**Kick-off: small 3D printed brushless motor**

Technical colleges that teach electric drives want a working brushless motor that students can run, take apart and measure. We will build and sell it as a 3D printed brushless motor, 50 a year.

**Output**
- Supply 7.65 V, rated input 16 W.
- Lasting: 0.017 N m at 5,000 rpm.
- Peak: 0.04 N m for 10 s in every five minutes, at 3,000 rpm or more.
- Unloaded it must stay under 8,000 rpm, the limit of the bench guards.
- With the current off, it must turn by hand without cogging.

**Load on the shaft**
- A propeller or pulley of 20 g, with a 5 mm bore and a hub 12 mm long.
- Side pull up to 10 N at the middle of that hub.
- Thrust up to 4 N either way, with the motor in any attitude.
- Rotating parts balanced to ISO 21940 grade G6.3.

**Size and mass**
- At most 65 mm across, leads aside, and 80 mm from the mounting face to the shaft's end.
- At most 220 g without leads.

**What it fits**
- The bench bracket is a flat plate 1.5 mm thick, with four M3 clearance holes at 90 degrees on a 32 mm circle and a 10 mm centre hole. The plate may cover the motor's whole underside. Behind it, 5 mm is free.
- The speed controller is separate. It has no position sensor input, its phase current limit can be set, and it takes three 3.5 mm male round plugs.
- The leads must leave sideways, above the plate. A 20 N tug on a lead must not reach the windings.

**Use**
- Indoors, dry, in rooms up to 40 °C.
- Students must be able to take the rotor off with hand tools and put it back.

The designer's answer:

**What the brief comes down to**

The lasting load is 0.017 × 524 rad/s = 8.9 W at the shaft. Three things will be hard: getting that torque without cogging, keeping printed plastic cool in a 40 °C room, and carrying a side pull well above the bearings.

**Decisions**

1. **The magnets turn outside the coils.** An inner rotor in the 65 mm allowed, with a 2.5 mm casing and the same coils and gap, carries its magnets at about 19 mm radius. Twelve blocks fit there only up to about 9 mm wide, or 5.7 g, and at 6,900 rpm each pulls outward on its glue with 0.0057 × 0.019 × 723² = 57 N. In an outer bell the same kind of force presses the magnet into the wall. The teeth also point outward, which suits hand winding.

2. **The core has no iron.** Iron teeth would give more torque for each ampere, but nine of them against twelve poles cog 36 times a turn. A plastic core doesn't cog. A steel ring 1.5 mm thick round the bell would strengthen the field, but weighs π × 54.5 × 1.5 × 30 × 0.00785 = 60 g and takes the motor past 220 g. It is left out.

3. **Nine teeth, twelve poles.** Every coil is wound the same way, in the order A, B, C three times. Twelve teeth with fourteen poles use the field better, but need coils of both directions, three more coils and two more magnets.

4. **The winding sets torque and speed.** Each tooth gets 23 turns of 0.6 mm wire in five layers.
   - Two live phases put 2 × 3 × 23 × 2 = 276 conductors, 30 mm long, at 16.6 mm mean radius. With an estimated effective field of 0.075 T this gives 276 × 0.075 × 0.030 × 0.0166 = 0.0103 N m/A.
   - A phase takes about 5.7 m of wire: 0.0172 × 5.7 / 0.283 = 0.35 ohm, so 0.69 ohm between leads.
   - The end turns clear the bell by 0.9 mm. A sixth layer would stand 1.3 mm higher and rub.

5. **The bearings sit far apart, along a post through the coils.** The side pull acts 66.7 mm above the mounting face. Two bearings in the 11.5 mm high base, 7.5 mm apart, would load the upper one with 10 × 64.7 / 7.5 = 86 N. A post through the core spaces them 26.5 mm apart, and the load falls to 10 × 62.2 / 26.5 = 23 N. They are 5 × 10 × 4 mm shielded ball bearings, bonded in, because plastic creeps out of a press fit.

6. **A spring holds the rotor down.** The hub rests through a 1 mm washer on the upper inner ring. Under the lower one, a wave spring between two shims pushes on a clip in the shaft: 13 N/mm × 0.8 mm = 10 N. If the stack is 0.3 mm off and the clip takes up its 0.05 mm of play in the groove, 13 × 0.45 = 5.9 N remains. Thrust, a hanging rotor of about 120 g and its 20 g load take 4 + 1.4 = 5.4 N.

7. **Torque has a positive path to the shaft.** The shaft is glued into the hub. An aluminium collar also sits with a hexagon in the bell's end and with a set screw on a flat of the shaft, so the drive doesn't hang on one glue line between steel and plastic.

8. **The plastics follow the heat.** At a 2.2 A limit the coils give off 2.2² × 0.69 = 3.3 W. With an estimated 0.2 W/K of cooling they settle near 57 °C in a 40 °C room. A 5 A peak adds 5² × 0.69 × 10 / (43 × 0.385) = 10 K. PLA softens from 55 °C. PETG lasts to 70 °C, only about 3 K above the coils after a peak, before eddy losses and the higher resistance of warm copper; with these, or near 3,000 rpm with less air, they may pass it. Core and base are therefore ASA, which lasts to about 90 °C. Bell and clamp should run cooler, and get the stiffer PLA. That they stay under 55 °C in a 40 °C room isn't shown; if they don't, they must be ASA too.

9. **The bell is the fan.** Eighteen slanted vents, 18 × 4 × 3 = 216 mm², throw air out near the closed end. If the plate covers the windows in the base, air enters by the 1.5 mm gap between the rims, about π × 50 × 1.5 = 236 mm².

10. **The leads are held at the rim.** Each lead's solder joint lies in a bed that narrows from 2.5 to 1.6 mm, so a tug draws its sleeve against a step. A clamp squeezes the leads by 0.2 mm. Nothing electrical crosses to the rotor.

**Making 50 a year**

- Base, core, bell and clamp are printed; no mould pays at this number. The base prints on its mounting face and the bell on its closed end. Base and core print in a closed chamber, as ASA warps in a draught.
- Printed bores come out small. Both bearing seats are cut in one set-up, and the hub's bore is milled true to the bell's outside and reamed.
- Shaft: stainless steel 420, turned, flats milled, hardened and ground to 4.99 mm so that it slides through the bearings.
- Collar: aluminium 6061, turned, milled and tapped.
- Coils: wound by hand through the 1.7 mm slot openings, then varnished.
- Bought: twelve N42 magnets of 30 × 10 × 2.8 mm, bearings, washer, shims, spring, clip, fasteners, ferrules, sleeves, leads and plugs. The clamp's screws are stainless, as the magnets pass close above them.

**Putting it together**

1. Bond both bearings into the base on a ground 5 mm rod.
2. Glue in the four nuts, with their screws run in, before the core covers them.
3. Wind the core, solder star point and leads, shrink the sleeves, and varnish.
4. Slide the core down the splines to its stop lugs, with the joints in their beds. Glue it and screw on the clamp.
5. Bond the shaft into the bell, slide the collar down it, tighten the set screw, and glue on the hub washer.
6. Glue in six magnets, then six reversed. Balance the cured rotor on its own shaft, with putty in the end groove and between the magnets.
7. Lower the rotor through the bearings. Fit shim, spring, shim and clip from below, then the plugs.

For service, take the motor off its plate and pull the clip. Bell and shaft lift out as one.

**Check against the brief**

| Target | Verdict |
|---|---|
| 0.017 N m at 5,000 rpm, 16 W | To be tested. Calculated: (0.017 + 0.003 losses) / 0.0103 = 1.94 A, 14.8 W, with about 5,850 rpm available |
| Peak 0.04 N m at 3,000 rpm | To be tested. Calculated: 4.2 A, about 4,400 rpm |
| Under 8,000 rpm unloaded | To be tested. Calculated: 6,900 rpm |
| No cogging | To be tested. The core can't cog, but four steel nuts and screws lie 9 mm below the magnets, and their pulls add up, as they stand three poles apart; if this can be felt, they must be stainless A2 |
| 20 g load, 5 mm bore, 12 mm hub | Met: 13.7 mm of shaft is free above the collar, with a 12 mm flat |
| Side pull 10 N | Met: 23 N on the upper bearing, whose static rating is about 168 N; shaft stress 10 × 35.7 / 12.2 = 29 MPa, where 420 steel bears over 200 MPa in rotating bending |
| Thrust 4 N, any attitude | To be tested. 5.4 N against about 10 N at nominal sizes, but only 5.9 N with the stack 0.3 mm off, before the spring's own tolerance, so each stack must be measured and a shim chosen that brings the spring to 2 mm |
| Balance G6.3 | To be tested on each rotor |
| 65 mm across, 80 mm long | Met: 55 and 72.7 mm |
| 220 g | To be tested: 175 g is an estimate, and fully solid prints would bring it to about 208 g |
| Bracket | Met: M3 × 6 screws fill the nuts; behind the plate their heads take 3 mm and the shaft's tail 0.8 mm of the 5 mm free, and the 8 mm shim sits inside the 10 mm hole |
| Controller and plugs | Three 3.5 mm male plugs and no sensor met; safe running with a single current limit missed, for want of the thermal cut-out named below |
| Leads sideways, 20 N tug | Sideways met, 6.7 mm above the plate; tug to be tested |
| 40 °C room | To be tested, with thermocouples in a slot and on the clamp, and an infrared thermometer for the turning bell |
| Rotor off with hand tools | Met with the bracket off the bench, as 5 mm behind it is too little for a key: four screws and one clip, which goes back on against the spring's 10 N |

**What I accept**

- After a peak in a hot room the coils come within about 23 K of ASA's limit. Eddy losses, the higher resistance of warm copper and, near 3,000 rpm, less air take a part of this that must be measured. ASA also shrinks more than PETG and solvents attack it, so the fits of core and base and the coils' varnish must be tried before release.
- The controller must limit phase current to 2.2 A lasting and 5 A for 10 s, and cut out after 1 s of stall. A supply fuse can't do this, and a controller with a single limit, left at 5 A, would heat the coils by 5² × 0.69 / 0.2 = 86 K. The motor still lacks a thermal cut-out at the coils that opens the controller's supply and stays open until this is switched off, so that a cooled motor can't start by itself. This need is missed, and the motor must not be released without it. Still to be worked out are a switch or sensor for the 2.3 mm or so that a slot leaves between two coils, what holds the supply open, a way out under the clamp for its two wires, where the beds of the leads stand only 1 mm apart, and, by test, its trip point. The model below has neither the cut-out nor the way out for its wires.
- Below 3,000 rpm the vents draw little air, so the limit there is 1.2 A: 1.2 × 0.0103 − 0.003 = 0.009 N m. Whether the buyer's controller can lower its limit with speed is still to be asked; if it can't, the missing cut-out must guard this range too.
- The bearings are bonded, so a worn one may cost the base and the wound core glued to it.

design.py (build123d, millimetres) builds the pieces and their assembly, and ends with product, the parts list, where each made piece names the folder of its shop programs. Its other words: bodies: what moves as one, the first standing still; joins: how the copies of a body hold; joints: a tree, each at 0 in the pose drawn; flexible: thin and springy; cables: drawn only; order: each copy with the way it comes from, and how far; show: about six seconds of the product at work; in_place: wound, tied or threaded where it sits; yearly: how many are made in a year; spec: the ratings, loads, sizes and flows of such a product; drives: what moves each axis; tools: tool points with their payload.

FILE: design.py
"""Printed brushless outrunner, 9 teeth and 12 poles, assembled and standing on its mounting screws."""
import math

from build123d import *


UP = (Align.CENTER, Align.CENTER, Align.MIN)
DOWN = (Align.CENTER, Align.CENTER, Align.MAX)
FROM_AXIS = (Align.MIN, Align.CENTER)
PRINT_PLAY = 0.2  # a side, where something slides into a print
LEAD_IN = 0.4

# Ball bearings MR105ZZ and what lies against them
BEARING_BORE, BEARING_D, BEARING_W = 5, 10, 4
INNER_RING_D, OUTER_RING_BORE, SHIELD_SINK = 6.4, 8.6, 0.3
SHIM_D, SHIM_BORE, SHIM_T, HUB_WASHER_T = 8, 5.1, 0.5, 1
SPRING_D, SPRING_BORE, SPRING_FREE, SPRING_H, SPRING_RATE = 7.3, 5.7, 2.8, 2, 13  # wave spring; N/mm, 10 N as fitted
CLIP_D, CLIP_T, CLIP_MOUTH, GROOVE_D, GROOVE_W = 7, 0.6, 2.7, 3.2, 0.65  # DIN 6799 3.2

# Base, from its mounting face
BASE_D, RIM_BORE, RIM_H, RIM_EDGE = 55, 50, 11.5, 0.6  # the rim stands 1 proud of the bell
BASE_BEVEL = 6  # under the rim
FLOOR_H, WINDOW_D, FLOOR_ROUND = 4.5, 41, 0.7
COVE_W, COVE_H = 1, 1.5
FOOT_D, FOOT_H, FOOT_ROUND = 24.5, 6, 1
POST_D, POST_H = 19.4, 43.5  # the wall round the mouth is two beads thick
SPLINES, SPLINE_D, SPLINE_W = 8, 23.6, 4.8
SPLINE_EDGE = 0.3  # lead-in for the stator
LUG_D, LUG_H, STATOR_SEAT = 25, 1, 12.5
MOUTH_D, THROAT_H, POST_BORE = 17.6, 33, 8.6
SEAT_D = BEARING_D + 0.05  # the bearings are bonded, as plastic creeps out of a press fit
LOWER_SEAT_H = SPRING_H + SHIM_T + BEARING_W  # the wave spring lies under the bearing
SEAT_LEDGE = 0.3  # the lower bearing's shoulder prints unsupported
BOLTS, BOLT_CIRCLE, BOLT_HOLE = 4, 32, 3.4  # mounting face: 4 x M3 on PCD 32, for a flat plate with a centre hole of 10
BOSS_D, BOSS_BLEND = 11, 0.5
NUT_POCKET_AF, NUT_SEAT = 5.8, 2  # takes ISO 4032 M3
SPOKE_W, SPOKE_H, SPOKE_ROUND = 2.4, 3, 0.7

# Lead outlet in the rim, with its saddle and clamp
OUTLET_ANGLE, OUTLET_W, LEAD_H, LEAD_PITCH = 115, 11, 7.5, 3.5
SADDLE_R, SADDLE_W, GROOVE_PLAY = 20.2, 22, 0.1
CLAMP_T, CLAMP_GRIP, CLAMP_EDGE = 2.2, 0.2, 0.5  # seated, the clamp squeezes the leads' silicone wall by 30%
CLAMP_SCREW_X, CLAMP_SCREW_SPAN, CLAMP_HOLE, CLAMP_PILOT = 21.1, 16, 2.4, 1.85
TAPPING_D, TAPPING_L, TAPPING_POINT, TAPPING_HEAD_D, TAPPING_HEAD_H, TAPPING_RECESS = 2.2, 6.5, 1.8, 4.2, 1.8, 2

# Stator core
TEETH, STATOR_D, STATOR_L = 9, 39.6, 30
RING_D, STEM_W, SHOE_T, SLOT_OPENING = 30, 2.5, 1.2, 1.7
KEY_W, KEY_ROUND, SLOT_ROUND = 2.5, 0.8, 0.4
KEY_FLARE = 12  # degrees a flank

# Magnets
POLES, MAGNET_L, MAGNET_W, MAGNET_T, MAGNET_EDGE = 12, 30, 10, 2.8, 0.2
GLUE_GAP = 0.1

# Bell, from its closed end
BELL_D, BELL_H, BELL_BORE, BELL_EDGE = 53, 40, 41.8, 0.5
BELL_BEVEL = 3  # round the closed end
END_T, END_COVE = 2.5, 2.5
POCKET_FLOOR_R, POCKET_W, POCKET_T, POCKET_MOUTH, LEDGE_H = 24.4, 10.4, 3.1, 8.6, 9.5
HEAD_L, LOW_RIB_R, HEAD_RAMP = 4, 23.2, 3
VENTS, VENT_W, VENT_H, VENT_SILL, VENT_SLANT, VENT_TURN = 18, 4, 3, 4.5, 20, 6
HUB_D, HUB_SHOULDER, HUB_FLAT_D, HUB_TIP_D, HUB_TIP_H, HUB_H = 16, 15.5, 9.8, 7, 0.5, 19
HUB_BORE, HUB_EDGE = 5.03, 0.3  # reamed for the shaft, true to the outside
PUTTY_R, PUTTY_W, PUTTY_DEPTH = 21, 2, 1.5  # groove for balancing putty

# Shaft and drive collar
SHAFT_D = BEARING_BORE - 0.01  # 5 g6: slides through the bearings
SHAFT_L, SHAFT_EDGE, SHAFT_TAIL = 75, 0.3, 1.15
FLAT_DEPTH, SCREW_FLAT_L, OUTPUT_FLAT_L = 0.5, 3.2, 12  # the set screw fills its flat, and so places the shaft endwise
COLLAR_D, COLLAR_H, COLLAR_BORE, COLLAR_EDGE = 14, 6, 5.02, 0.4
HEX_AF, HEX_L, HEX_RELIEF = 10, 4, 0.5
SET_SCREW_L, SET_SCREW_KEY = 5, 1.5

# M3 fasteners
M3, M3_PITCH = 3, 0.5
NUT_AF, NUT_H = 5.5, 2.4
SCREW_L, SCREW_HEAD_D, SCREW_HEAD_H, SCREW_KEY = 6, 5.5, 3, 2.5  # fills the nut through a bracket of 1.5

# Winding: 23 turns a tooth in five layers, phases A B C three times, in star
PHASES, WIRE_D, ENAMELLED_D = 3, 0.6, 0.63  # drawn over the enamel
WIRE_PITCH, WIRE_BEND, CROSSOVER_RISE = 0.65, 0.9, 0.65
TURNS, LAYERS, WIRES_A_LAYER, FIRST_WIRE_R = 23, 5, 5, 15.3
FIRST_TOOTH = 2 * 360 / TEETH  # the second tooth stands over the outlet
LINK_R, LINK_DROP, LINK_STEP, LINK_CHORD = 13.4, 2.7, 0.7, 20  # the links lie one under another round the post
TAIL_R, TAIL_KNEE, TAIL_SWING, SLOT_ENTRY = 14.2, 1.3, 30, 0.2

# Solder joints, leads and plugs
FERRULE_D, FERRULE_BORE, FERRULE_L = 1.7, 1.4, 6  # DIN 46228-1, 1 mm2
SLEEVE_D, SLEEVE_L, SPLICE_X = 2.3, 7, 18.5
STAR_ANGLE, STAR_H = FIRST_TOOTH - 180 / TEETH, 1  # the star point is tucked into the slot between the last coil and the first
STAR_R = (STEM_W / 2 + LAYERS * WIRE_PITCH + SLEEVE_D / 2) / math.sin(math.pi / TEETH)
LEAD_D = 1.6
PLUG_D, PLUG_PIN_L, PLUG_CUP_D, PLUG_CUP_L, PLUG_CUP_BORE = 3.5, 7.5, 4.5, 5.5, 3
PLUG_SLEEVE_D, PLUG_SLEEVE_L, PLUG_SLEEVE_NECK = 5.2, 12, 2.4
PLUG_R, PLUG_SPACING = 80, 8

# Heights above the floor
BASE_Z = SCREW_HEAD_H
STATOR_Z = BASE_Z + STATOR_SEAT
BELL_Z = BASE_Z + THROAT_H + HUB_WASHER_T + HUB_H
SHAFT_Z = BASE_Z - SHIM_T - GROOVE_W - SHAFT_TAIL
SET_SCREW_Z = BELL_Z + COLLAR_H / 2
SCREW_FLAT_AT = SET_SCREW_Z - SHAFT_Z


def polar(radius, angle, z):
    return Vector(radius, 0, z).rotate(Axis.Z, angle)


def corners_at(sketch, *radii):
    """The corners of a sketch that lie on these circles."""
    return sketch.vertices().filter_by(lambda v: any(abs(math.hypot(v.X, v.Y) - r) < 1e-4 for r in radii))


def lead_grooves(squeeze):
    """A bed for each splice, and beyond it a groove for the lead alone: a pull draws the splice against the step."""
    step = SPLICE_X + SLEEVE_L + GROOVE_PLAY
    with BuildPart() as grooves:
        with BuildSketch(Plane.YZ.offset(SPLICE_X)):
            with GridLocations(LEAD_PITCH, 0, PHASES, 1):
                Circle(SLEEVE_D / 2 + GROOVE_PLAY)
        extrude(amount=step - SPLICE_X)
        with BuildSketch(Plane.YZ.offset(step)):
            with Locations((0, -squeeze)), GridLocations(LEAD_PITCH, 0, PHASES, 1):
                Circle(LEAD_D / 2)
        extrude(amount=BASE_D / 2 + 1 - step)
    return grooves.part


OUTLET = Location((0, 0, LEAD_H), (0, 0, OUTLET_ANGLE))
CLAMP_SCREWS = [Pos(CLAMP_SCREW_X, side * CLAMP_SCREW_SPAN / 2) for side in (-1, 1)]


def make_base():
    rim, post, seat = BASE_D / 2, POST_D / 2, SEAT_D / 2
    with BuildPart() as base:
        # Floor ring with four nut bosses
        with BuildSketch() as floor:
            Circle(RIM_BORE / 2)
            Circle(WINDOW_D / 2, mode=Mode.SUBTRACT)
            with PolarLocations(BOLT_CIRCLE / 2, BOLTS):
                Circle(BOSS_D / 2)
            fillet(corners_at(floor, WINDOW_D / 2), BOSS_BLEND)
        extrude(amount=FLOOR_H)
        fillet(base.faces().sort_by(Axis.Z)[-1].inner_wires()[0].edges(), FLOOR_ROUND)
        # Saddle for the splices
        with BuildSketch():
            Circle(RIM_BORE / 2 + COVE_W)
            Circle(SADDLE_R, mode=Mode.SUBTRACT)
            Rectangle(BASE_D, SADDLE_W, rotation=OUTLET_ANGLE, align=FROM_AXIS, mode=Mode.INTERSECT)
        extrude(amount=LEAD_H)
        # Rim, bevelled underneath
        with BuildSketch(Plane.XZ):
            Polygon((RIM_BORE / 2 - COVE_W, 0), (rim, 0), (rim, RIM_H - RIM_EDGE), (rim - RIM_EDGE, RIM_H),
                    (RIM_BORE / 2 + RIM_EDGE, RIM_H), (RIM_BORE / 2, RIM_H - RIM_EDGE),
                    (RIM_BORE / 2, FLOOR_H + COVE_H), (RIM_BORE / 2 - COVE_W, FLOOR_H), align=None)
        revolve(axis=Axis.Z)
        chamfer(base.faces().sort_by(Axis.Z)[0].outer_wire().edges(), BASE_BEVEL)
        # Notch in the rim that the leads drop into, their grooves, and the holes for the clamp's screws
        with BuildPart(mode=Mode.PRIVATE) as outlet:
            with BuildSketch(Plane.YZ.offset(SADDLE_R)):
                flank = [(OUTLET_W / 2, 0), (OUTLET_W / 2, RIM_H - LEAD_H - RIM_EDGE), (OUTLET_W / 2 + RIM_EDGE, RIM_H - LEAD_H)]
                Polygon(*flank, *[(-y, z) for y, z in reversed(flank)], align=None)
            extrude(amount=rim + 1 - SADDLE_R)
            add(lead_grooves(0))
        with Locations(OUTLET):
            add(outlet.part, mode=Mode.SUBTRACT)
            with Locations(*CLAMP_SCREWS):
                Cylinder(CLAMP_PILOT / 2, LEAD_H, align=DOWN, mode=Mode.SUBTRACT)
        # Foot of the post, and spokes between the bosses
        with BuildSketch(Plane.XZ) as foot:
            Rectangle(FOOT_D / 2, FOOT_H, align=Align.MIN)
            fillet(foot.vertices().group_by(Axis.X)[-1].sort_by(Axis.Y)[-1], FOOT_ROUND)
        revolve(axis=Axis.Z)
        with BuildPart(mode=Mode.PRIVATE) as spoke:
            Box((WINDOW_D - FOOT_D) / 2 + 1, SPOKE_W, SPOKE_H, align=UP)
            fillet(spoke.edges().filter_by(Axis.X).group_by(Axis.Z)[-1], SPOKE_ROUND)
        with PolarLocations((WINDOW_D + FOOT_D) / 4, BOLTS, 180 / BOLTS):
            add(spoke.part)
        # Post, with a stop lug for the stator on each spline
        Cylinder(post, POST_H, align=UP)
        with BuildPart(mode=Mode.PRIVATE) as splines:
            with BuildSketch(Plane.XZ):
                Polygon((0, 0), (SPLINE_D / 2, 0), (SPLINE_D / 2, STATOR_SEAT - 2 * LUG_H), (LUG_D / 2, STATOR_SEAT - LUG_H),
                        (LUG_D / 2, STATOR_SEAT), (SPLINE_D / 2, STATOR_SEAT), (SPLINE_D / 2, POST_H - SPLINE_EDGE),
                        (SPLINE_D / 2 - SPLINE_EDGE, POST_H), (0, POST_H), align=None)
            revolve(axis=Axis.Z)
            with BuildSketch():
                with PolarLocations(LUG_D / 2, SPLINES):
                    Rectangle(LUG_D / 2, SPLINE_W)
            extrude(amount=POST_H, mode=Mode.INTERSECT)
        add(splines.part)
        # Funnel and upper bearing seat
        with BuildSketch(Plane.XZ):
            Polygon((0, 0), (seat + LEAD_IN, 0), (seat, LEAD_IN), (seat, LOWER_SEAT_H), (seat - SEAT_LEDGE, LOWER_SEAT_H),
                    (POST_BORE / 2, LOWER_SEAT_H + LEAD_IN), (POST_BORE / 2, THROAT_H - BEARING_W), (seat, THROAT_H - BEARING_W), (seat, THROAT_H),
                    (MOUTH_D / 2, THROAT_H + MOUTH_D / 2 - seat), (MOUTH_D / 2, POST_H), (0, POST_H), align=None)
        revolve(axis=Axis.Z, mode=Mode.SUBTRACT)
        # Nut pockets and screw holes
        with BuildSketch(Plane.XY.offset(NUT_SEAT)):
            with PolarLocations(BOLT_CIRCLE / 2, BOLTS):
                RegularPolygon(NUT_POCKET_AF / 2, 6, major_radius=False, rotation=30)
        extrude(amount=FLOOR_H, mode=Mode.SUBTRACT)
        with PolarLocations(BOLT_CIRCLE / 2, BOLTS):
            Cylinder(BOLT_HOLE / 2, NUT_SEAT, align=UP, mode=Mode.SUBTRACT)
    return base.part


def make_lead_clamp():
    with BuildPart() as clamp:
        # Block over the splices, which closes the notch in the rim
        with BuildSketch():
            Circle(BASE_D / 2)
            Circle(SADDLE_R, mode=Mode.SUBTRACT)
            Rectangle(BASE_D, OUTLET_W - 2 * PRINT_PLAY, align=FROM_AXIS, mode=Mode.INTERSECT)
        extrude(amount=RIM_H - LEAD_H)
        chamfer(clamp.edges().filter_by(GeomType.CIRCLE).group_by(Axis.Z)[-1], RIM_EDGE)
        # Ears for the screws
        with BuildSketch() as ears:
            Circle(RIM_BORE / 2 - PRINT_PLAY)
            Circle(SADDLE_R, mode=Mode.SUBTRACT)
            Rectangle(BASE_D, SADDLE_W, align=FROM_AXIS, mode=Mode.INTERSECT)
            fillet(ears.vertices(), CLAMP_EDGE)
            with Locations(*CLAMP_SCREWS):
                Circle(CLAMP_HOLE / 2, mode=Mode.SUBTRACT)
        extrude(amount=CLAMP_T)
        add(lead_grooves(CLAMP_GRIP), mode=Mode.SUBTRACT)
    return clamp.part


def make_stator_core():
    shoe_inside, bore, key_tip = STATOR_D / 2 - SHOE_T, SPLINE_D / 2 + PRINT_PLAY, POST_D / 2 + PRINT_PLAY
    with BuildPart() as core:
        # Ring, stems and shoes
        with BuildSketch() as section:
            Circle(STATOR_D / 2)
            Circle(shoe_inside, mode=Mode.SUBTRACT)
            with PolarLocations(shoe_inside, TEETH, 180 / TEETH):
                Rectangle(4 * SHOE_T, SLOT_OPENING, mode=Mode.SUBTRACT)
            with PolarLocations((RING_D / 2 + shoe_inside) / 2, TEETH):
                Rectangle(shoe_inside - RING_D / 2 + SHOE_T, STEM_W)
            Circle(RING_D / 2)
            fillet(corners_at(section, RING_D / 2, shoe_inside, STATOR_D / 2), SLOT_ROUND)
            # Bore, with a rounded key for each groove of the post
            Circle(bore, mode=Mode.SUBTRACT)
            key_h = (RING_D / 2 + bore) / 2 - key_tip
            root_w = KEY_W + 2 * key_h * math.tan(math.radians(KEY_FLARE))
            with BuildSketch(mode=Mode.PRIVATE) as key:
                Polygon((0, -KEY_W / 2), (key_h, -root_w / 2), (key_h, root_w / 2), (0, KEY_W / 2), align=None)
                fillet(key.vertices().group_by(Axis.X)[0], KEY_ROUND)
            with PolarLocations(key_tip, SPLINES, 180 / SPLINES):
                add(key.sketch)
            fillet(corners_at(section, bore), SLOT_ROUND)
        extrude(amount=STATOR_L)
    return core.part


def make_bell():
    outside, inside, bore = BELL_D / 2, BELL_BORE / 2, HUB_BORE / 2
    with BuildPart() as bell:
        # Cup and hub
        with BuildSketch(Plane.XZ):
            Polygon((bore, 0), (outside - BELL_BEVEL, 0), (outside, BELL_BEVEL), (outside, BELL_H - BELL_EDGE),
                    (outside - BELL_EDGE, BELL_H), (inside, BELL_H), (inside, VENT_SILL), (inside - END_COVE, END_T),
                    (HUB_D / 2, END_T), (HUB_D / 2, HUB_SHOULDER), (HUB_FLAT_D / 2, HUB_H - HUB_TIP_H),
                    (HUB_TIP_D / 2, HUB_H - HUB_TIP_H), (HUB_TIP_D / 2, HUB_H), (bore + HUB_EDGE, HUB_H), (bore, HUB_H - HUB_EDGE), align=None)
        revolve(axis=Axis.Z)
        # Groove for balancing putty
        with BuildSketch():
            Circle(PUTTY_R + PUTTY_W / 2)
            Circle(PUTTY_R - PUTTY_W / 2, mode=Mode.SUBTRACT)
        extrude(amount=PUTTY_DEPTH, mode=Mode.SUBTRACT)
        # Magnet pockets, which leave T ribs between them
        with BuildSketch(Plane.XY.offset(LEDGE_H)):
            with PolarLocations(POCKET_FLOOR_R - POCKET_T / 2, POLES):
                Rectangle(POCKET_T, POCKET_W)
        extrude(amount=BELL_H - LEDGE_H, mode=Mode.SUBTRACT)
        with BuildPart(mode=Mode.PRIVATE) as mouth:
            with BuildSketch(Plane.YZ):
                lip = (POCKET_W - POCKET_MOUTH) / 2
                flank = [(POCKET_MOUTH / 2, LEDGE_H), (POCKET_MOUTH / 2, LEDGE_H + HEAD_L), (POCKET_W / 2, LEDGE_H + HEAD_L),
                         (POCKET_W / 2, BELL_H - HEAD_L - lip), (POCKET_MOUTH / 2, BELL_H - HEAD_L), (POCKET_MOUTH / 2, BELL_H)]
                Polygon(*flank, *[(-y, z) for y, z in reversed(flank)], align=None)
            extrude(amount=POCKET_T / 2, both=True)
        with PolarLocations(inside, POLES):
            add(mouth.part, mode=Mode.SUBTRACT)
        # The ribs keep their heads at both ends only
        with BuildSketch(Plane.XZ):
            Polygon((HUB_D, LEDGE_H + HEAD_L), (LOW_RIB_R, LEDGE_H + HEAD_L), (LOW_RIB_R, BELL_H - HEAD_L - HEAD_RAMP),
                    (inside, BELL_H - HEAD_L), (HUB_D, BELL_H - HEAD_L), align=None)
        revolve(axis=Axis.Z, mode=Mode.SUBTRACT)
        # Slanted vents
        with BuildSketch(Plane.XY.offset(VENT_SILL)):
            with PolarLocations((inside + outside) / 2, VENTS, VENT_TURN):
                Rectangle(2 * (outside - inside), VENT_W, rotation=VENT_SLANT)
        extrude(amount=VENT_H, mode=Mode.SUBTRACT)
        # Hexagon socket for the collar, with a roof that prints unsupported
        with BuildSketch():
            RegularPolygon(HEX_AF / 2 + PRINT_PLAY, 6, major_radius=False, rotation=30)
        socket = extrude(amount=HEX_L + HEX_RELIEF, mode=Mode.SUBTRACT)
        extrude(socket.faces().sort_by(Axis.Z)[-1], amount=HEX_AF / 2 - bore + 1, taper=45, mode=Mode.SUBTRACT)
    return bell.part


def make_shaft():
    with BuildPart() as shaft:
        Cylinder(SHAFT_D / 2, SHAFT_L, align=UP)
        chamfer(shaft.edges().filter_by(GeomType.CIRCLE), SHAFT_EDGE)
        # Groove for a DIN 6799 3.2 clip
        with BuildSketch(Plane.XY.offset(SHAFT_TAIL)):
            Circle(SHAFT_D)
            Circle(GROOVE_D / 2, mode=Mode.SUBTRACT)
        extrude(amount=GROOVE_W, mode=Mode.SUBTRACT)
        # Flats for the collar's set screw, and for a 5 mm pulley or propeller adapter
        with Locations((SHAFT_D / 2, 0, SCREW_FLAT_AT)):
            Box(2 * FLAT_DEPTH, SHAFT_D, SCREW_FLAT_L, mode=Mode.SUBTRACT)
        with Locations((SHAFT_D / 2, 0, SHAFT_L)):
            Box(2 * FLAT_DEPTH, SHAFT_D, OUTPUT_FLAT_L, align=DOWN, mode=Mode.SUBTRACT)
    return shaft.part


def make_drive_collar():
    outside, bore, edge = COLLAR_D / 2, COLLAR_BORE / 2, COLLAR_EDGE
    with BuildPart() as collar:
        with BuildSketch(Plane.XZ):
            Polygon((bore + edge, -HEX_L), (HEX_AF / 2 - edge, -HEX_L), (outside, outside - HEX_AF / 2 + edge - HEX_L),
                    (outside, COLLAR_H - edge), (outside - edge, COLLAR_H), (bore + edge, COLLAR_H),
                    (bore, COLLAR_H - edge), (bore, edge - HEX_L), align=None)
        revolve(axis=Axis.Z)
        with BuildSketch():
            Circle(COLLAR_D)
            RegularPolygon(HEX_AF / 2, 6, major_radius=False, rotation=30, mode=Mode.SUBTRACT)
        extrude(amount=-HEX_L, mode=Mode.SUBTRACT)
        # M3 for the set screw
        with BuildSketch(Plane.YZ):
            with Locations((0, COLLAR_H / 2)):
                Circle(M3 / 2)
        extrude(amount=outside, mode=Mode.SUBTRACT)
    return collar.part


def splice_place(phase):
    """Where a phase meets its lead: the sleeve's inner end, with z along the lead."""
    return Pos(0, 0, BASE_Z) * OUTLET * Pos(SPLICE_X, (phase - 1) * LEAD_PITCH, 0) * Rot(0, 90, 0)


STAR_PLACE = Rot(0, 0, STAR_ANGLE) * Pos(STAR_R, 0, STATOR_Z + STAR_H)
IN_SLEEVE = Pos(0, 0, (SLEEVE_L - FERRULE_L) / 2)


def in_ferrule(place, clock, along):
    """A point on the line along which a wire enters a ferrule and lies against its wall."""
    beside = polar((FERRULE_BORE - WIRE_PITCH) / 2, clock, along)
    return (Pos(0, 0, -STATOR_Z) * place * Pos(beside)).position


def round_post(start, end, level):
    """Corners on the circle of the links, from one angle to another."""
    chords = math.ceil(abs(end - start) / LINK_CHORD)
    return [(polar(LINK_R, start + (end - start) * k / chords, level), WIRE_BEND) for k in range(chords + 1)]


def coil_corners(tooth):
    """One coil, layer on layer; the wire steps to its next place over the top of the tooth."""
    seats = [(FIRST_WIRE_R + WIRE_PITCH * (WIRES_A_LAYER - 1 - k if layer % 2 else k), layer)
             for layer in range(LAYERS) for k in range(WIRES_A_LAYER)][:TURNS + 1]
    side = [STEM_W / 2 + (layer + 0.5) * WIRE_PITCH for layer in range(LAYERS)]
    corners = []
    for (x0, layer0), (x1, layer1) in zip(seats, seats[1:]):
        y0, y1 = side[layer0], side[layer1]
        over = math.hypot(x1 - x0, y0 + y1) / 2
        top = STATOR_L + over + (layer0 + layer1) / 2 * CROSSOVER_RISE
        corners += [((x0, -y0, top), over), ((x1, y1, top), over), ((x1, y1, -y1), y1), ((x1, -y1, -y1), y1)]
    return [(Vector(point).rotate(Axis.Z, tooth), radius) for point, radius in corners[:-2]]


def winding_corners(phase):
    """The corners of one phase's wire and their bend radii, from its lead over three teeth to the star point."""
    level, first_side = -LINK_DROP - (PHASES - 1 - phase) * LINK_STEP, -(STEM_W + WIRE_PITCH) / 2
    teeth = [FIRST_TOOTH + k * 360 / TEETH for k in range(phase, TEETH, PHASES)]
    # From the splice in toward the post; the two outer phases swing aside under the links to their first teeth
    splice, aside = splice_place(phase), (phase - 1) * TAIL_SWING
    tip, approach = in_ferrule(splice, 0, FERRULE_L), in_ferrule(splice, 0, TAIL_R - SPLICE_X - WIRE_PITCH)
    corners = [(tip, 0)]
    if aside:
        corners += [(approach, WIRE_BEND), (polar(LINK_R, OUTLET_ANGLE + aside, tip.Z), WIRE_BEND)]
    for tooth in teeth:
        # In under the ring, and up into the slot
        way_in = [(TAIL_R, first_side, tip.Z if tooth == teeth[0] else level),
                  (TAIL_R, first_side, -TAIL_KNEE), (FIRST_WIRE_R, first_side, -SLOT_ENTRY)]
        corners += [(Vector(point).rotate(Axis.Z, tooth), WIRE_BEND) for point in way_in] + coil_corners(tooth)
        # Down from the coil, and round the post to the next tooth or toward the star point
        last = corners[-1][0]
        corners.append((Vector(last.X, last.Y, level), WIRE_BEND))
        if tooth != teeth[-1]:
            corners += round_post(tooth + LINK_CHORD, tooth + 360 / PHASES - LINK_CHORD, level)
        elif phase != PHASES - 1:
            corners += round_post(tooth + LINK_CHORD, 360 + STAR_ANGLE, level)
    # Out along the last slot, and up into the star point's ferrule
    clock = (phase + 1) * 360 / PHASES
    return corners + [(in_ferrule(STAR_PLACE, clock, level - STAR_H), WIRE_BEND), (in_ferrule(STAR_PLACE, clock, (SLEEVE_L + FERRULE_L) / 2), 0)]


def wire_bends(corners):
    """For each corner: where its bend starts, its middle, where it ends, and its angle."""
    bends = []
    for (before, _), (corner, radius), (after, _) in zip(corners, corners[1:], corners[2:]):
        way_in, way_out = (corner - before).normalized(), (after - corner).normalized()
        half = math.radians(way_in.get_angle(way_out)) / 2
        middle = corner + (way_out - way_in).normalized() * radius * (1 / math.cos(half) - 1)
        reach = radius * math.tan(half)
        bends.append((corner - way_in * reach, middle, corner + way_out * reach, math.degrees(2 * half)))
    return bends


def wire_along(corners, diameter):
    here, edges = corners[0][0], []
    for start, middle, end, _ in wire_bends(corners):
        if (start - here).length > 1e-6:
            edges.append(Edge.make_line(here, start))
        edges.append(Edge.make_three_point_arc(start, middle, end))
        here = end
    path = Wire(edges + [Edge.make_line(here, corners[-1][0])])
    with BuildPart() as wire:
        with BuildSketch(Plane(corners[0][0], z_dir=corners[1][0] - corners[0][0])):
            Circle(diameter / 2)
        sweep(path=path, clean=False)
    return wire.part


def make_winding_a():
    return wire_along(winding_corners(0), ENAMELLED_D)


def make_winding_b():
    return wire_along(winding_corners(1), ENAMELLED_D)


def make_winding_c():
    return wire_along(winding_corners(2), ENAMELLED_D)


def ring(outside, inside, height):
    with BuildPart() as part:
        with BuildSketch():
            Circle(outside / 2)
            Circle(inside / 2, mode=Mode.SUBTRACT)
        extrude(amount=height)
    return part.part


def make_magnet():
    with BuildPart() as magnet:
        Box(MAGNET_T, MAGNET_W, MAGNET_L, align=DOWN)
        chamfer(magnet.edges(), MAGNET_EDGE)
    return magnet.part


def make_bearing_outer():
    with BuildPart() as outer:
        add(ring(BEARING_D, OUTER_RING_BORE, BEARING_W))
        with Locations((0, 0, SHIELD_SINK)):
            add(ring(OUTER_RING_BORE, INNER_RING_D + 0.1, BEARING_W - 2 * SHIELD_SINK))
    return outer.part


def make_bearing_inner():
    return ring(INNER_RING_D, BEARING_BORE, BEARING_W)


def make_shim():
    return ring(SHIM_D, SHIM_BORE, SHIM_T)


def make_hub_washer():
    return ring(SHIM_D, SHIM_BORE, HUB_WASHER_T)


def make_wave_spring():
    """Three wavy turns, crest to crest, drawn plain at their fitted height."""
    return ring(SPRING_D, SPRING_BORE, SPRING_H)


def make_clip():
    with BuildPart() as clip:
        with BuildSketch():
            Circle(CLIP_D / 2)
            Circle(GROOVE_D / 2, mode=Mode.SUBTRACT)
            Rectangle(CLIP_D, CLIP_MOUTH, align=(Align.MIN, Align.CENTER), mode=Mode.SUBTRACT)
        extrude(amount=CLIP_T)
    return clip.part


def make_nut():
    with BuildPart() as nut:
        with BuildSketch():
            RegularPolygon(NUT_AF / 2, 6, major_radius=False)
            Circle(M3 / 2, mode=Mode.SUBTRACT)
        extrude(amount=NUT_H)
    return nut.part


def make_mounting_screw():
    with BuildPart() as screw:
        Cylinder(SCREW_HEAD_D / 2, SCREW_HEAD_H, align=UP)
        Cylinder(M3 / 2, SCREW_L, align=DOWN)
        ends = screw.edges().filter_by(GeomType.CIRCLE).sort_by(Axis.Z)
        chamfer([ends[0], ends[-1]], M3_PITCH / 2)
        with BuildSketch(Plane.XY.offset(SCREW_HEAD_H)):
            RegularPolygon(SCREW_KEY / 2, 6, major_radius=False)
        extrude(amount=-SCREW_HEAD_H / 2, mode=Mode.SUBTRACT)
    return screw.part


def make_set_screw():
    with BuildPart() as screw:
        Cylinder(M3 / 2, SET_SCREW_L, align=DOWN)
        chamfer(screw.edges().sort_by(Axis.Z)[0], 0.7 * M3_PITCH)
        with BuildSketch():
            RegularPolygon(SET_SCREW_KEY / 2, 6, major_radius=False)
        extrude(amount=-SET_SCREW_KEY, mode=Mode.SUBTRACT)
    return screw.part


def make_clamp_screw():
    with BuildPart() as screw:
        Cylinder(TAPPING_HEAD_D / 2, TAPPING_HEAD_H, align=UP)
        fillet(screw.edges().sort_by(Axis.Z)[-1], TAPPING_HEAD_H / 2)
        Cylinder(TAPPING_D / 2, TAPPING_L - TAPPING_POINT, align=DOWN)
        with Locations((0, 0, -TAPPING_L)):
            Cone(TAPPING_D / 10, TAPPING_D / 2, TAPPING_POINT, align=UP)
        with BuildSketch(Plane.XY.offset(TAPPING_HEAD_H)):
            for turn in (0, 90):
                Rectangle(TAPPING_RECESS, TAPPING_RECESS / 4, rotation=turn)
        extrude(amount=-TAPPING_HEAD_H / 2, mode=Mode.SUBTRACT)
    return screw.part


def make_ferrule():
    return ring(FERRULE_D, FERRULE_BORE, FERRULE_L)


def make_sleeve():
    return ring(SLEEVE_D, FERRULE_D, SLEEVE_L)


def make_plug():
    with BuildPart() as plug:
        Cylinder(PLUG_D / 2, PLUG_PIN_L, align=UP)
        fillet(plug.edges().sort_by(Axis.Z)[-1], PLUG_D / 3)
        Cylinder(PLUG_CUP_D / 2, PLUG_CUP_L, align=DOWN)
        with Locations((0, 0, -PLUG_CUP_L)):
            Cylinder(PLUG_CUP_BORE / 2, PLUG_CUP_L - 1, align=UP, mode=Mode.SUBTRACT)
    return plug.part


def make_plug_sleeve():
    wide, neck, wall = PLUG_SLEEVE_D / 2, PLUG_SLEEVE_NECK / 2, (PLUG_SLEEVE_D - PLUG_CUP_D) / 2
    outline = [(wide, 0), (wide, -PLUG_CUP_L), (neck, -PLUG_CUP_L - PLUG_D), (neck, -PLUG_SLEEVE_L)]
    with BuildPart() as sleeve:
        with BuildSketch(Plane.XZ):
            Polygon(*outline, *[(r - wall, z) for r, z in reversed(outline)], align=None)
        revolve(axis=Axis.Z)
    return sleeve.part


def plug_place(phase):
    return Rot(0, 0, OUTLET_ANGLE) * Pos(PLUG_R, (phase - 1) * PLUG_SPACING, PLUG_SLEEVE_D / 2) * Rot(0, 90, 0)


def lead(phase, colour):
    """A silicone lead from its ferrule, out through the clamp in the rim, and down to its plug on the floor."""
    splice, plug, outward = splice_place(phase).position, plug_place(phase).position, polar(1, OUTLET_ANGLE, 0)
    way = [splice + outward * SLEEVE_L / 3, splice + outward * (BASE_D / 2 + LEAD_D - SPLICE_X), plug - outward * PLUG_SLEEVE_L, plug - outward]
    return {"d": LEAD_D, "finish": f"{colour} rubber", "through": [["stator", list(point), list(outward)] for point in way]}


if __name__ == "__main__":
    magnet, outer, inner, shim = make_magnet(), make_bearing_outer(), make_bearing_inner(), make_shim()
    nut, screw, ferrule, sleeve = make_nut(), make_mounting_screw(), make_ferrule(), make_sleeve()
    plug, plug_sleeve, clamp_screw = make_plug(), make_plug_sleeve(), make_clamp_screw()
    bearings = [Pos(0, 0, BASE_Z + top - BEARING_W) for top in (LOWER_SEAT_H, THROAT_H)]
    bolts = [Pos(0, 0, BASE_Z) * place for place in PolarLocations(BOLT_CIRCLE / 2, BOLTS)]
    pockets = [Pos(0, 0, BELL_Z - LEDGE_H) * place for place in PolarLocations(POCKET_FLOOR_R - GLUE_GAP - MAGNET_T / 2, POLES)]
    splices = [splice_place(phase) for phase in range(PHASES)] + [STAR_PLACE]
    assembly = Compound(children=[
        Location((0, 0, BASE_Z)) * make_base(),  # Base-1
        Location((0, 0, STATOR_Z)) * make_stator_core(),  # Stator core-1
        Location((0, 0, BELL_Z), (180, 0, 0)) * make_bell(),  # Bell-1
        Location((0, 0, STATOR_Z)) * make_winding_a(),  # Winding A-1
        Location((0, 0, STATOR_Z)) * make_winding_b(),  # Winding B-1
        Location((0, 0, STATOR_Z)) * make_winding_c(),  # Winding C-1
        *[place * Rot(0, 0, 180 * (k % 2)) * magnet for k, place in enumerate(pockets)],  # Magnet
        Location((0, 0, SHAFT_Z)) * make_shaft(),  # Shaft-1
        Location((0, 0, BELL_Z)) * make_drive_collar(),  # Drive collar-1
        Location((SHAFT_D / 2 - FLAT_DEPTH + SET_SCREW_L, 0, SET_SCREW_Z), (0, 90, 0)) * make_set_screw(),  # Set screw-1
        *[place * outer for place in bearings],  # Bearing outer ring
        *[place * inner for place in bearings],  # Bearing inner ring
        *[Pos(0, 0, z) * shim for z in (BASE_Z - SHIM_T, BASE_Z + SPRING_H)],  # Shim
        Location((0, 0, BASE_Z + THROAT_H)) * make_hub_washer(),  # Hub washer-1
        Location((0, 0, BASE_Z)) * make_wave_spring(),  # Wave spring-1
        Location((0, 0, SHAFT_Z + SHAFT_TAIL), (0, 0, 45)) * make_clip(),  # Clip-1
        *[place * Location((0, 0, NUT_SEAT), (0, 0, 30)) * nut for place in bolts],  # Nut
        *[place * Rot(180, 0, 0) * screw for place in bolts],  # Mounting screw
        *[place * IN_SLEEVE * ferrule for place in splices],  # Ferrule
        *[place * sleeve for place in splices],  # Sleeve
        Location((0, 0, BASE_Z)) * OUTLET * make_lead_clamp(),  # Lead clamp-1
        *[Pos(0, 0, BASE_Z + CLAMP_T) * OUTLET * place * clamp_screw for place in CLAMP_SCREWS],  # Clamp screw
        *[plug_place(phase) * plug for phase in range(PHASES)],  # Plug
        *[plug_place(phase) * plug_sleeve for phase in range(PHASES)],  # Plug sleeve
    ])


def copies(name, count):
    return [f"{name}-{k + 1}" for k in range(count)]


WINDINGS, MAGNETS = [f"Winding {phase}-1" for phase in "ABC"], copies("Magnet", POLES)
BEARING = "ball bearing MR105ZZ 5x10x4"
ABOVE, BELOW = [0, 0, 1], [0, 0, -1]

product = {
    "name": "3D printed brushless outrunner motor, 9 teeth and 12 poles",
    "yearly": 50,
    "pieces": {
        # After a peak the coils come too close to what PETG bears, so core and base are ASA; the bell runs cool, and needs the stiffer PLA
        "Base": {"folder": "base", "material": "ASA", "finish": "#27409b plastic"},
        "Stator core": {"folder": "stator_core", "material": "ASA", "finish": "#27409b plastic"},
        "Bell": {"folder": "bell", "material": "PLA", "finish": "#27409b plastic"},
        "Lead clamp": {"folder": "lead_clamp", "material": "PLA", "finish": "#27409b plastic"},
        **{f"Winding {phase}": {"folder": f"winding_{phase.lower()}", "material": "copper", "finish": "copper", "flexible": True} for phase in "ABC"},
        "Shaft": {"folder": "shaft", "material": "stainless steel 420", "finish": "stainless steel"},
        "Drive collar": {"folder": "drive_collar", "material": "aluminium 6061-T6", "finish": "aluminium"},
        "Magnet": {"bought": "neodymium block magnet N42 30 x 10 x 2.8, magnetised through its thickness", "material": "neodymium", "finish": "nickel", "grams": 6.3},
        "Bearing outer ring": {"bought": BEARING, "material": "bearing steel 100Cr6", "finish": "steel", "grams": 0.9},
        "Bearing inner ring": {"bought": BEARING, "material": "bearing steel 100Cr6", "finish": "steel", "grams": 0.4},
        "Shim": {"bought": "shim washer 5 x 8 x 0.5", "material": "steel", "finish": "steel", "grams": 0.1},
        "Hub washer": {"bought": "shim washer 5 x 8 x 1", "material": "steel", "finish": "steel", "grams": 0.2},
        "Wave spring": {"bought": f"wave spring 5 x 8, crest to crest, free height {SPRING_FREE}, {SPRING_RATE} N/mm",
                        "material": "stainless spring steel 301", "finish": "stainless steel", "grams": 0.08},
        "Clip": {"bought": "DIN6799 3.2"},
        "Set screw": {"bought": f"ISO4026 M3x{SET_SCREW_L}"},
        "Nut": {"bought": "ISO4032 M3"},
        # Drawn run home without the user's plate; only the shaft's tail with its clip and shim passes the mounting face.
        # Tightened to 0.15 N m, and bought with a nylon locking patch, which the standard's name leaves out
        "Mounting screw": {"bought": f"ISO4762 M3x{SCREW_L}"},
        "Ferrule": {"bought": "wire ferrule 1 mm2 x 6, tinned copper", "material": "copper", "finish": "tin", "grams": 0.03},
        "Sleeve": {"bought": "heat-shrink tube 2.4 mm, 2:1, 7 long", "material": "polyolefin", "finish": "black plastic", "grams": 0.02},
        # A2, as the magnets pass close over their heads
        "Clamp screw": {"bought": f"TAPPING {TAPPING_D}x{TAPPING_L}", "material": "stainless steel 304", "finish": "stainless steel"},
        "Plug": {"bought": "bullet plug 3.5 mm, male, 30 A", "material": "brass", "finish": "gold", "grams": 0.9},
        "Plug sleeve": {"bought": "heat-shrink tube 4.8 mm, 3:1, 12 long", "material": "polyolefin", "finish": "black plastic", "grams": 0.06},
    },
    "bodies": {
        "stator": ["Base-1"],
        "rotor": ["Bell-1", "Shaft-1", "Drive collar-1", "Set screw-1", "Clip-1", *MAGNETS, *copies("Bearing inner ring", 2), *copies("Shim", 2),
                  "Hub washer-1", "Wave spring-1"],
    },
    "joins": [
        # Epoxy, on faces that are roughened and degreased
        *[[part, "Base-1", "glue"] for part in ["Stator core-1", *copies("Bearing outer ring", 2), *copies("Nut", BOLTS)]],
        *[[part, "Bell-1", "glue"] for part in ["Shaft-1", "Drive collar-1", "Hub washer-1", *MAGNETS]],
        # Air-drying varnish sets the turns, the links and the star point
        *[[wire, "Stator core-1", "glue"] for wire in WINDINGS],
        # Medium threadlocker, which a key undoes
        ["Set screw-1", "Drive collar-1", "glue"],
        *[[wire, f"Ferrule-{k + 1}", "solder"] for k, wire in enumerate(WINDINGS)],
        *[[wire, "Ferrule-4", "solder"] for wire in WINDINGS],
        # The sleeves are shrunk on by heat
        *[[f"Sleeve-{k}", f"Ferrule-{k}", "press"] for k in range(1, PHASES + 2)],
        *[[f"Plug sleeve-{k}", f"Plug-{k}", "press"] for k in range(1, PHASES + 1)],
        ["Clip-1", "Shaft-1", "snap"],
    ],
    "joints": [{"name": "rotor", "type": "hinge", "on": "stator", "moves": "rotor", "at": [0, 0, BASE_Z + THROAT_H], "axis": [0, 0, 1]}],
    # Direct drive, 0.0103 N m an ampere, 0.69 ohm between leads; air, bearings and eddy currents take 0.003 N m. At 7.65 V it runs 6,900 rpm
    # unloaded; the shaft gives the rated torque at 2.1 A and 5,700 rpm, and the peak at 4.8 A and 3,700 rpm. In a room of 25 C the coils,
    # 43 g of copper, settle at 44 C under the rated load, and 10 s of peak bring them to 53 C. It may run in rooms up to 40 C.
    "drives": [{"joint": "rotor", "by": ["Stator core-1", "Bell-1"], "rated": 0.019, "peak": 0.048, "speed": 6900 * 6, "brake": False}],
    # A propeller or pulley; the upper bearing takes 70 N at most across the shaft's end.
    "tools": [{"on": "Shaft-1", "at": [0, 0, SHAFT_Z + SHAFT_L - OUTPUT_FLAT_L / 2], "payload_kg": 0.02}],
    # One rail: 7.65 V (two lithium cells with their protection board, or a bench supply), 2.1 A lasting and 5 A peak, through a slow
    # 5 A fuse, which guards the wiring only, and the stop switch to a sensorless speed controller; these stand apart and are left out.
    # The controller measures and limits the phase current, whatever the throttle: 2.2 A lasting (1.2 A under 3,000 rpm, where the vents
    # draw little air), 5 A for 10 s in five minutes, and off after 1 s of stall. A controller without this limit must not be used.
    # Controller output A, B, C > Plug-1, 2, 3 > lead of 0.5 mm2 > Ferrule-1, 2, 3 > Winding A, B, C > star point in Ferrule-4.
    # There is no brake, encoder, sensor or fan motor: the controller reads the idle phase, and the bell's vents draw the air.
    "cables": [lead(phase, colour) for phase, colour in enumerate(("red", "yellow", "black"))],
    "order": [
        {"put": ["Base-1"]},
        # A ground 5 mm rod lies through both bearings while their epoxy sets
        {"put": ["Bearing outer ring-2", "Bearing inner ring-2"], "from": ABOVE, "travel": 20},
        {"put": ["Bearing outer ring-1", "Bearing inner ring-1"], "from": BELOW, "travel": 10},
        {"put": copies("Nut", BOLTS), "from": ABOVE, "travel": 45},
        {"put": copies("Mounting screw", BOLTS), "from": BELOW, "travel": 12},
        {"group": "wound stator", "steps": [
            {"put": ["Stator core-1"]},
            *[{"put": [wire], "in_place": "wound"} for wire in WINDINGS],
            *[{"put": [f"{name}-{k + 1}"], "from": list(place.z_axis.direction), "travel": STATOR_L + SLEEVE_L}
              for name in ("Ferrule", "Sleeve") for k, place in enumerate([*map(splice_place, range(PHASES)), STAR_PLACE])],
        ]},
        # The splices come down with the stator into their beds, and the leads into the notch
        {"put": ["@wound stator"], "from": ABOVE, "travel": 50},
        {"put": ["Lead clamp-1"], "from": ABOVE, "travel": 45},
        {"put": copies("Clamp screw", 2), "from": ABOVE, "travel": 45},
        {"group": "rotor", "steps": [
            {"put": ["Bell-1"]},
            # The shaft is the collar's pilot: the collar slides down it into the wet socket, and is screwed tight before the epoxy sets
            {"put": ["Shaft-1"], "from": BELOW, "travel": 65},
            {"put": ["Drive collar-1"], "from": ABOVE, "travel": 30},
            {"put": ["Set screw-1"], "from": [1, 0, 0], "travel": 30},
            {"put": ["Hub washer-1"], "from": BELOW, "travel": 40},
            # The magnets are weighed, paired within 0.02 g in opposite pockets, and all set against the floor and the same flank
            {"put": MAGNETS[0::2], "from": BELOW, "travel": 35},
            {"put": MAGNETS[1::2], "from": BELOW, "travel": 35},
        ]},
        # The cured rotor is balanced on its own shaft to G6.3 at 7,000 rpm, 0.5 g mm in each of two planes, with epoxy putty in the
        # bell's groove and between the magnets at the open end; the putty differs from rotor to rotor and is not drawn
        {"put": ["@rotor"], "from": ABOVE, "travel": 65},
        # The spring presses the sliding lower inner ring with 10 N (6 to 14 over the stack's 0.3 either way), more than a propeller lifts;
        # 30 K of warmth lengthen post and hub by 0.11, which adds 1.4 N. With the clip off, bell and shaft lift out as one
        {"put": ["Shim-2"], "from": BELOW, "travel": 10},
        {"put": ["Wave spring-1"], "from": BELOW, "travel": 10},
        {"put": ["Shim-1"], "from": BELOW, "travel": 8},
        {"put": ["Clip-1"], "from": [-1, -1, 0], "travel": 35},
        {"put": copies("Plug", PHASES), "from": list(polar(1, OUTLET_ANGLE, 0)), "travel": 15},
        {"put": copies("Plug sleeve", PHASES), "from": list(polar(-1, OUTLET_ANGLE, 0)), "travel": 10},
    ],
    "show": [
        {"move": {"rotor": 180}, "seconds": 1.5},
        {"move": {"rotor": 1620}, "seconds": 3, "steady": True},
        {"move": {"rotor": 1080}, "seconds": 1.5},
    ],
    "spec": {
        "grams": 175,
        "volts": 7.65,
        "watts": 16,
        "mates": [["Base-1", f"PCD {BOLT_CIRCLE}"]],
    },
}
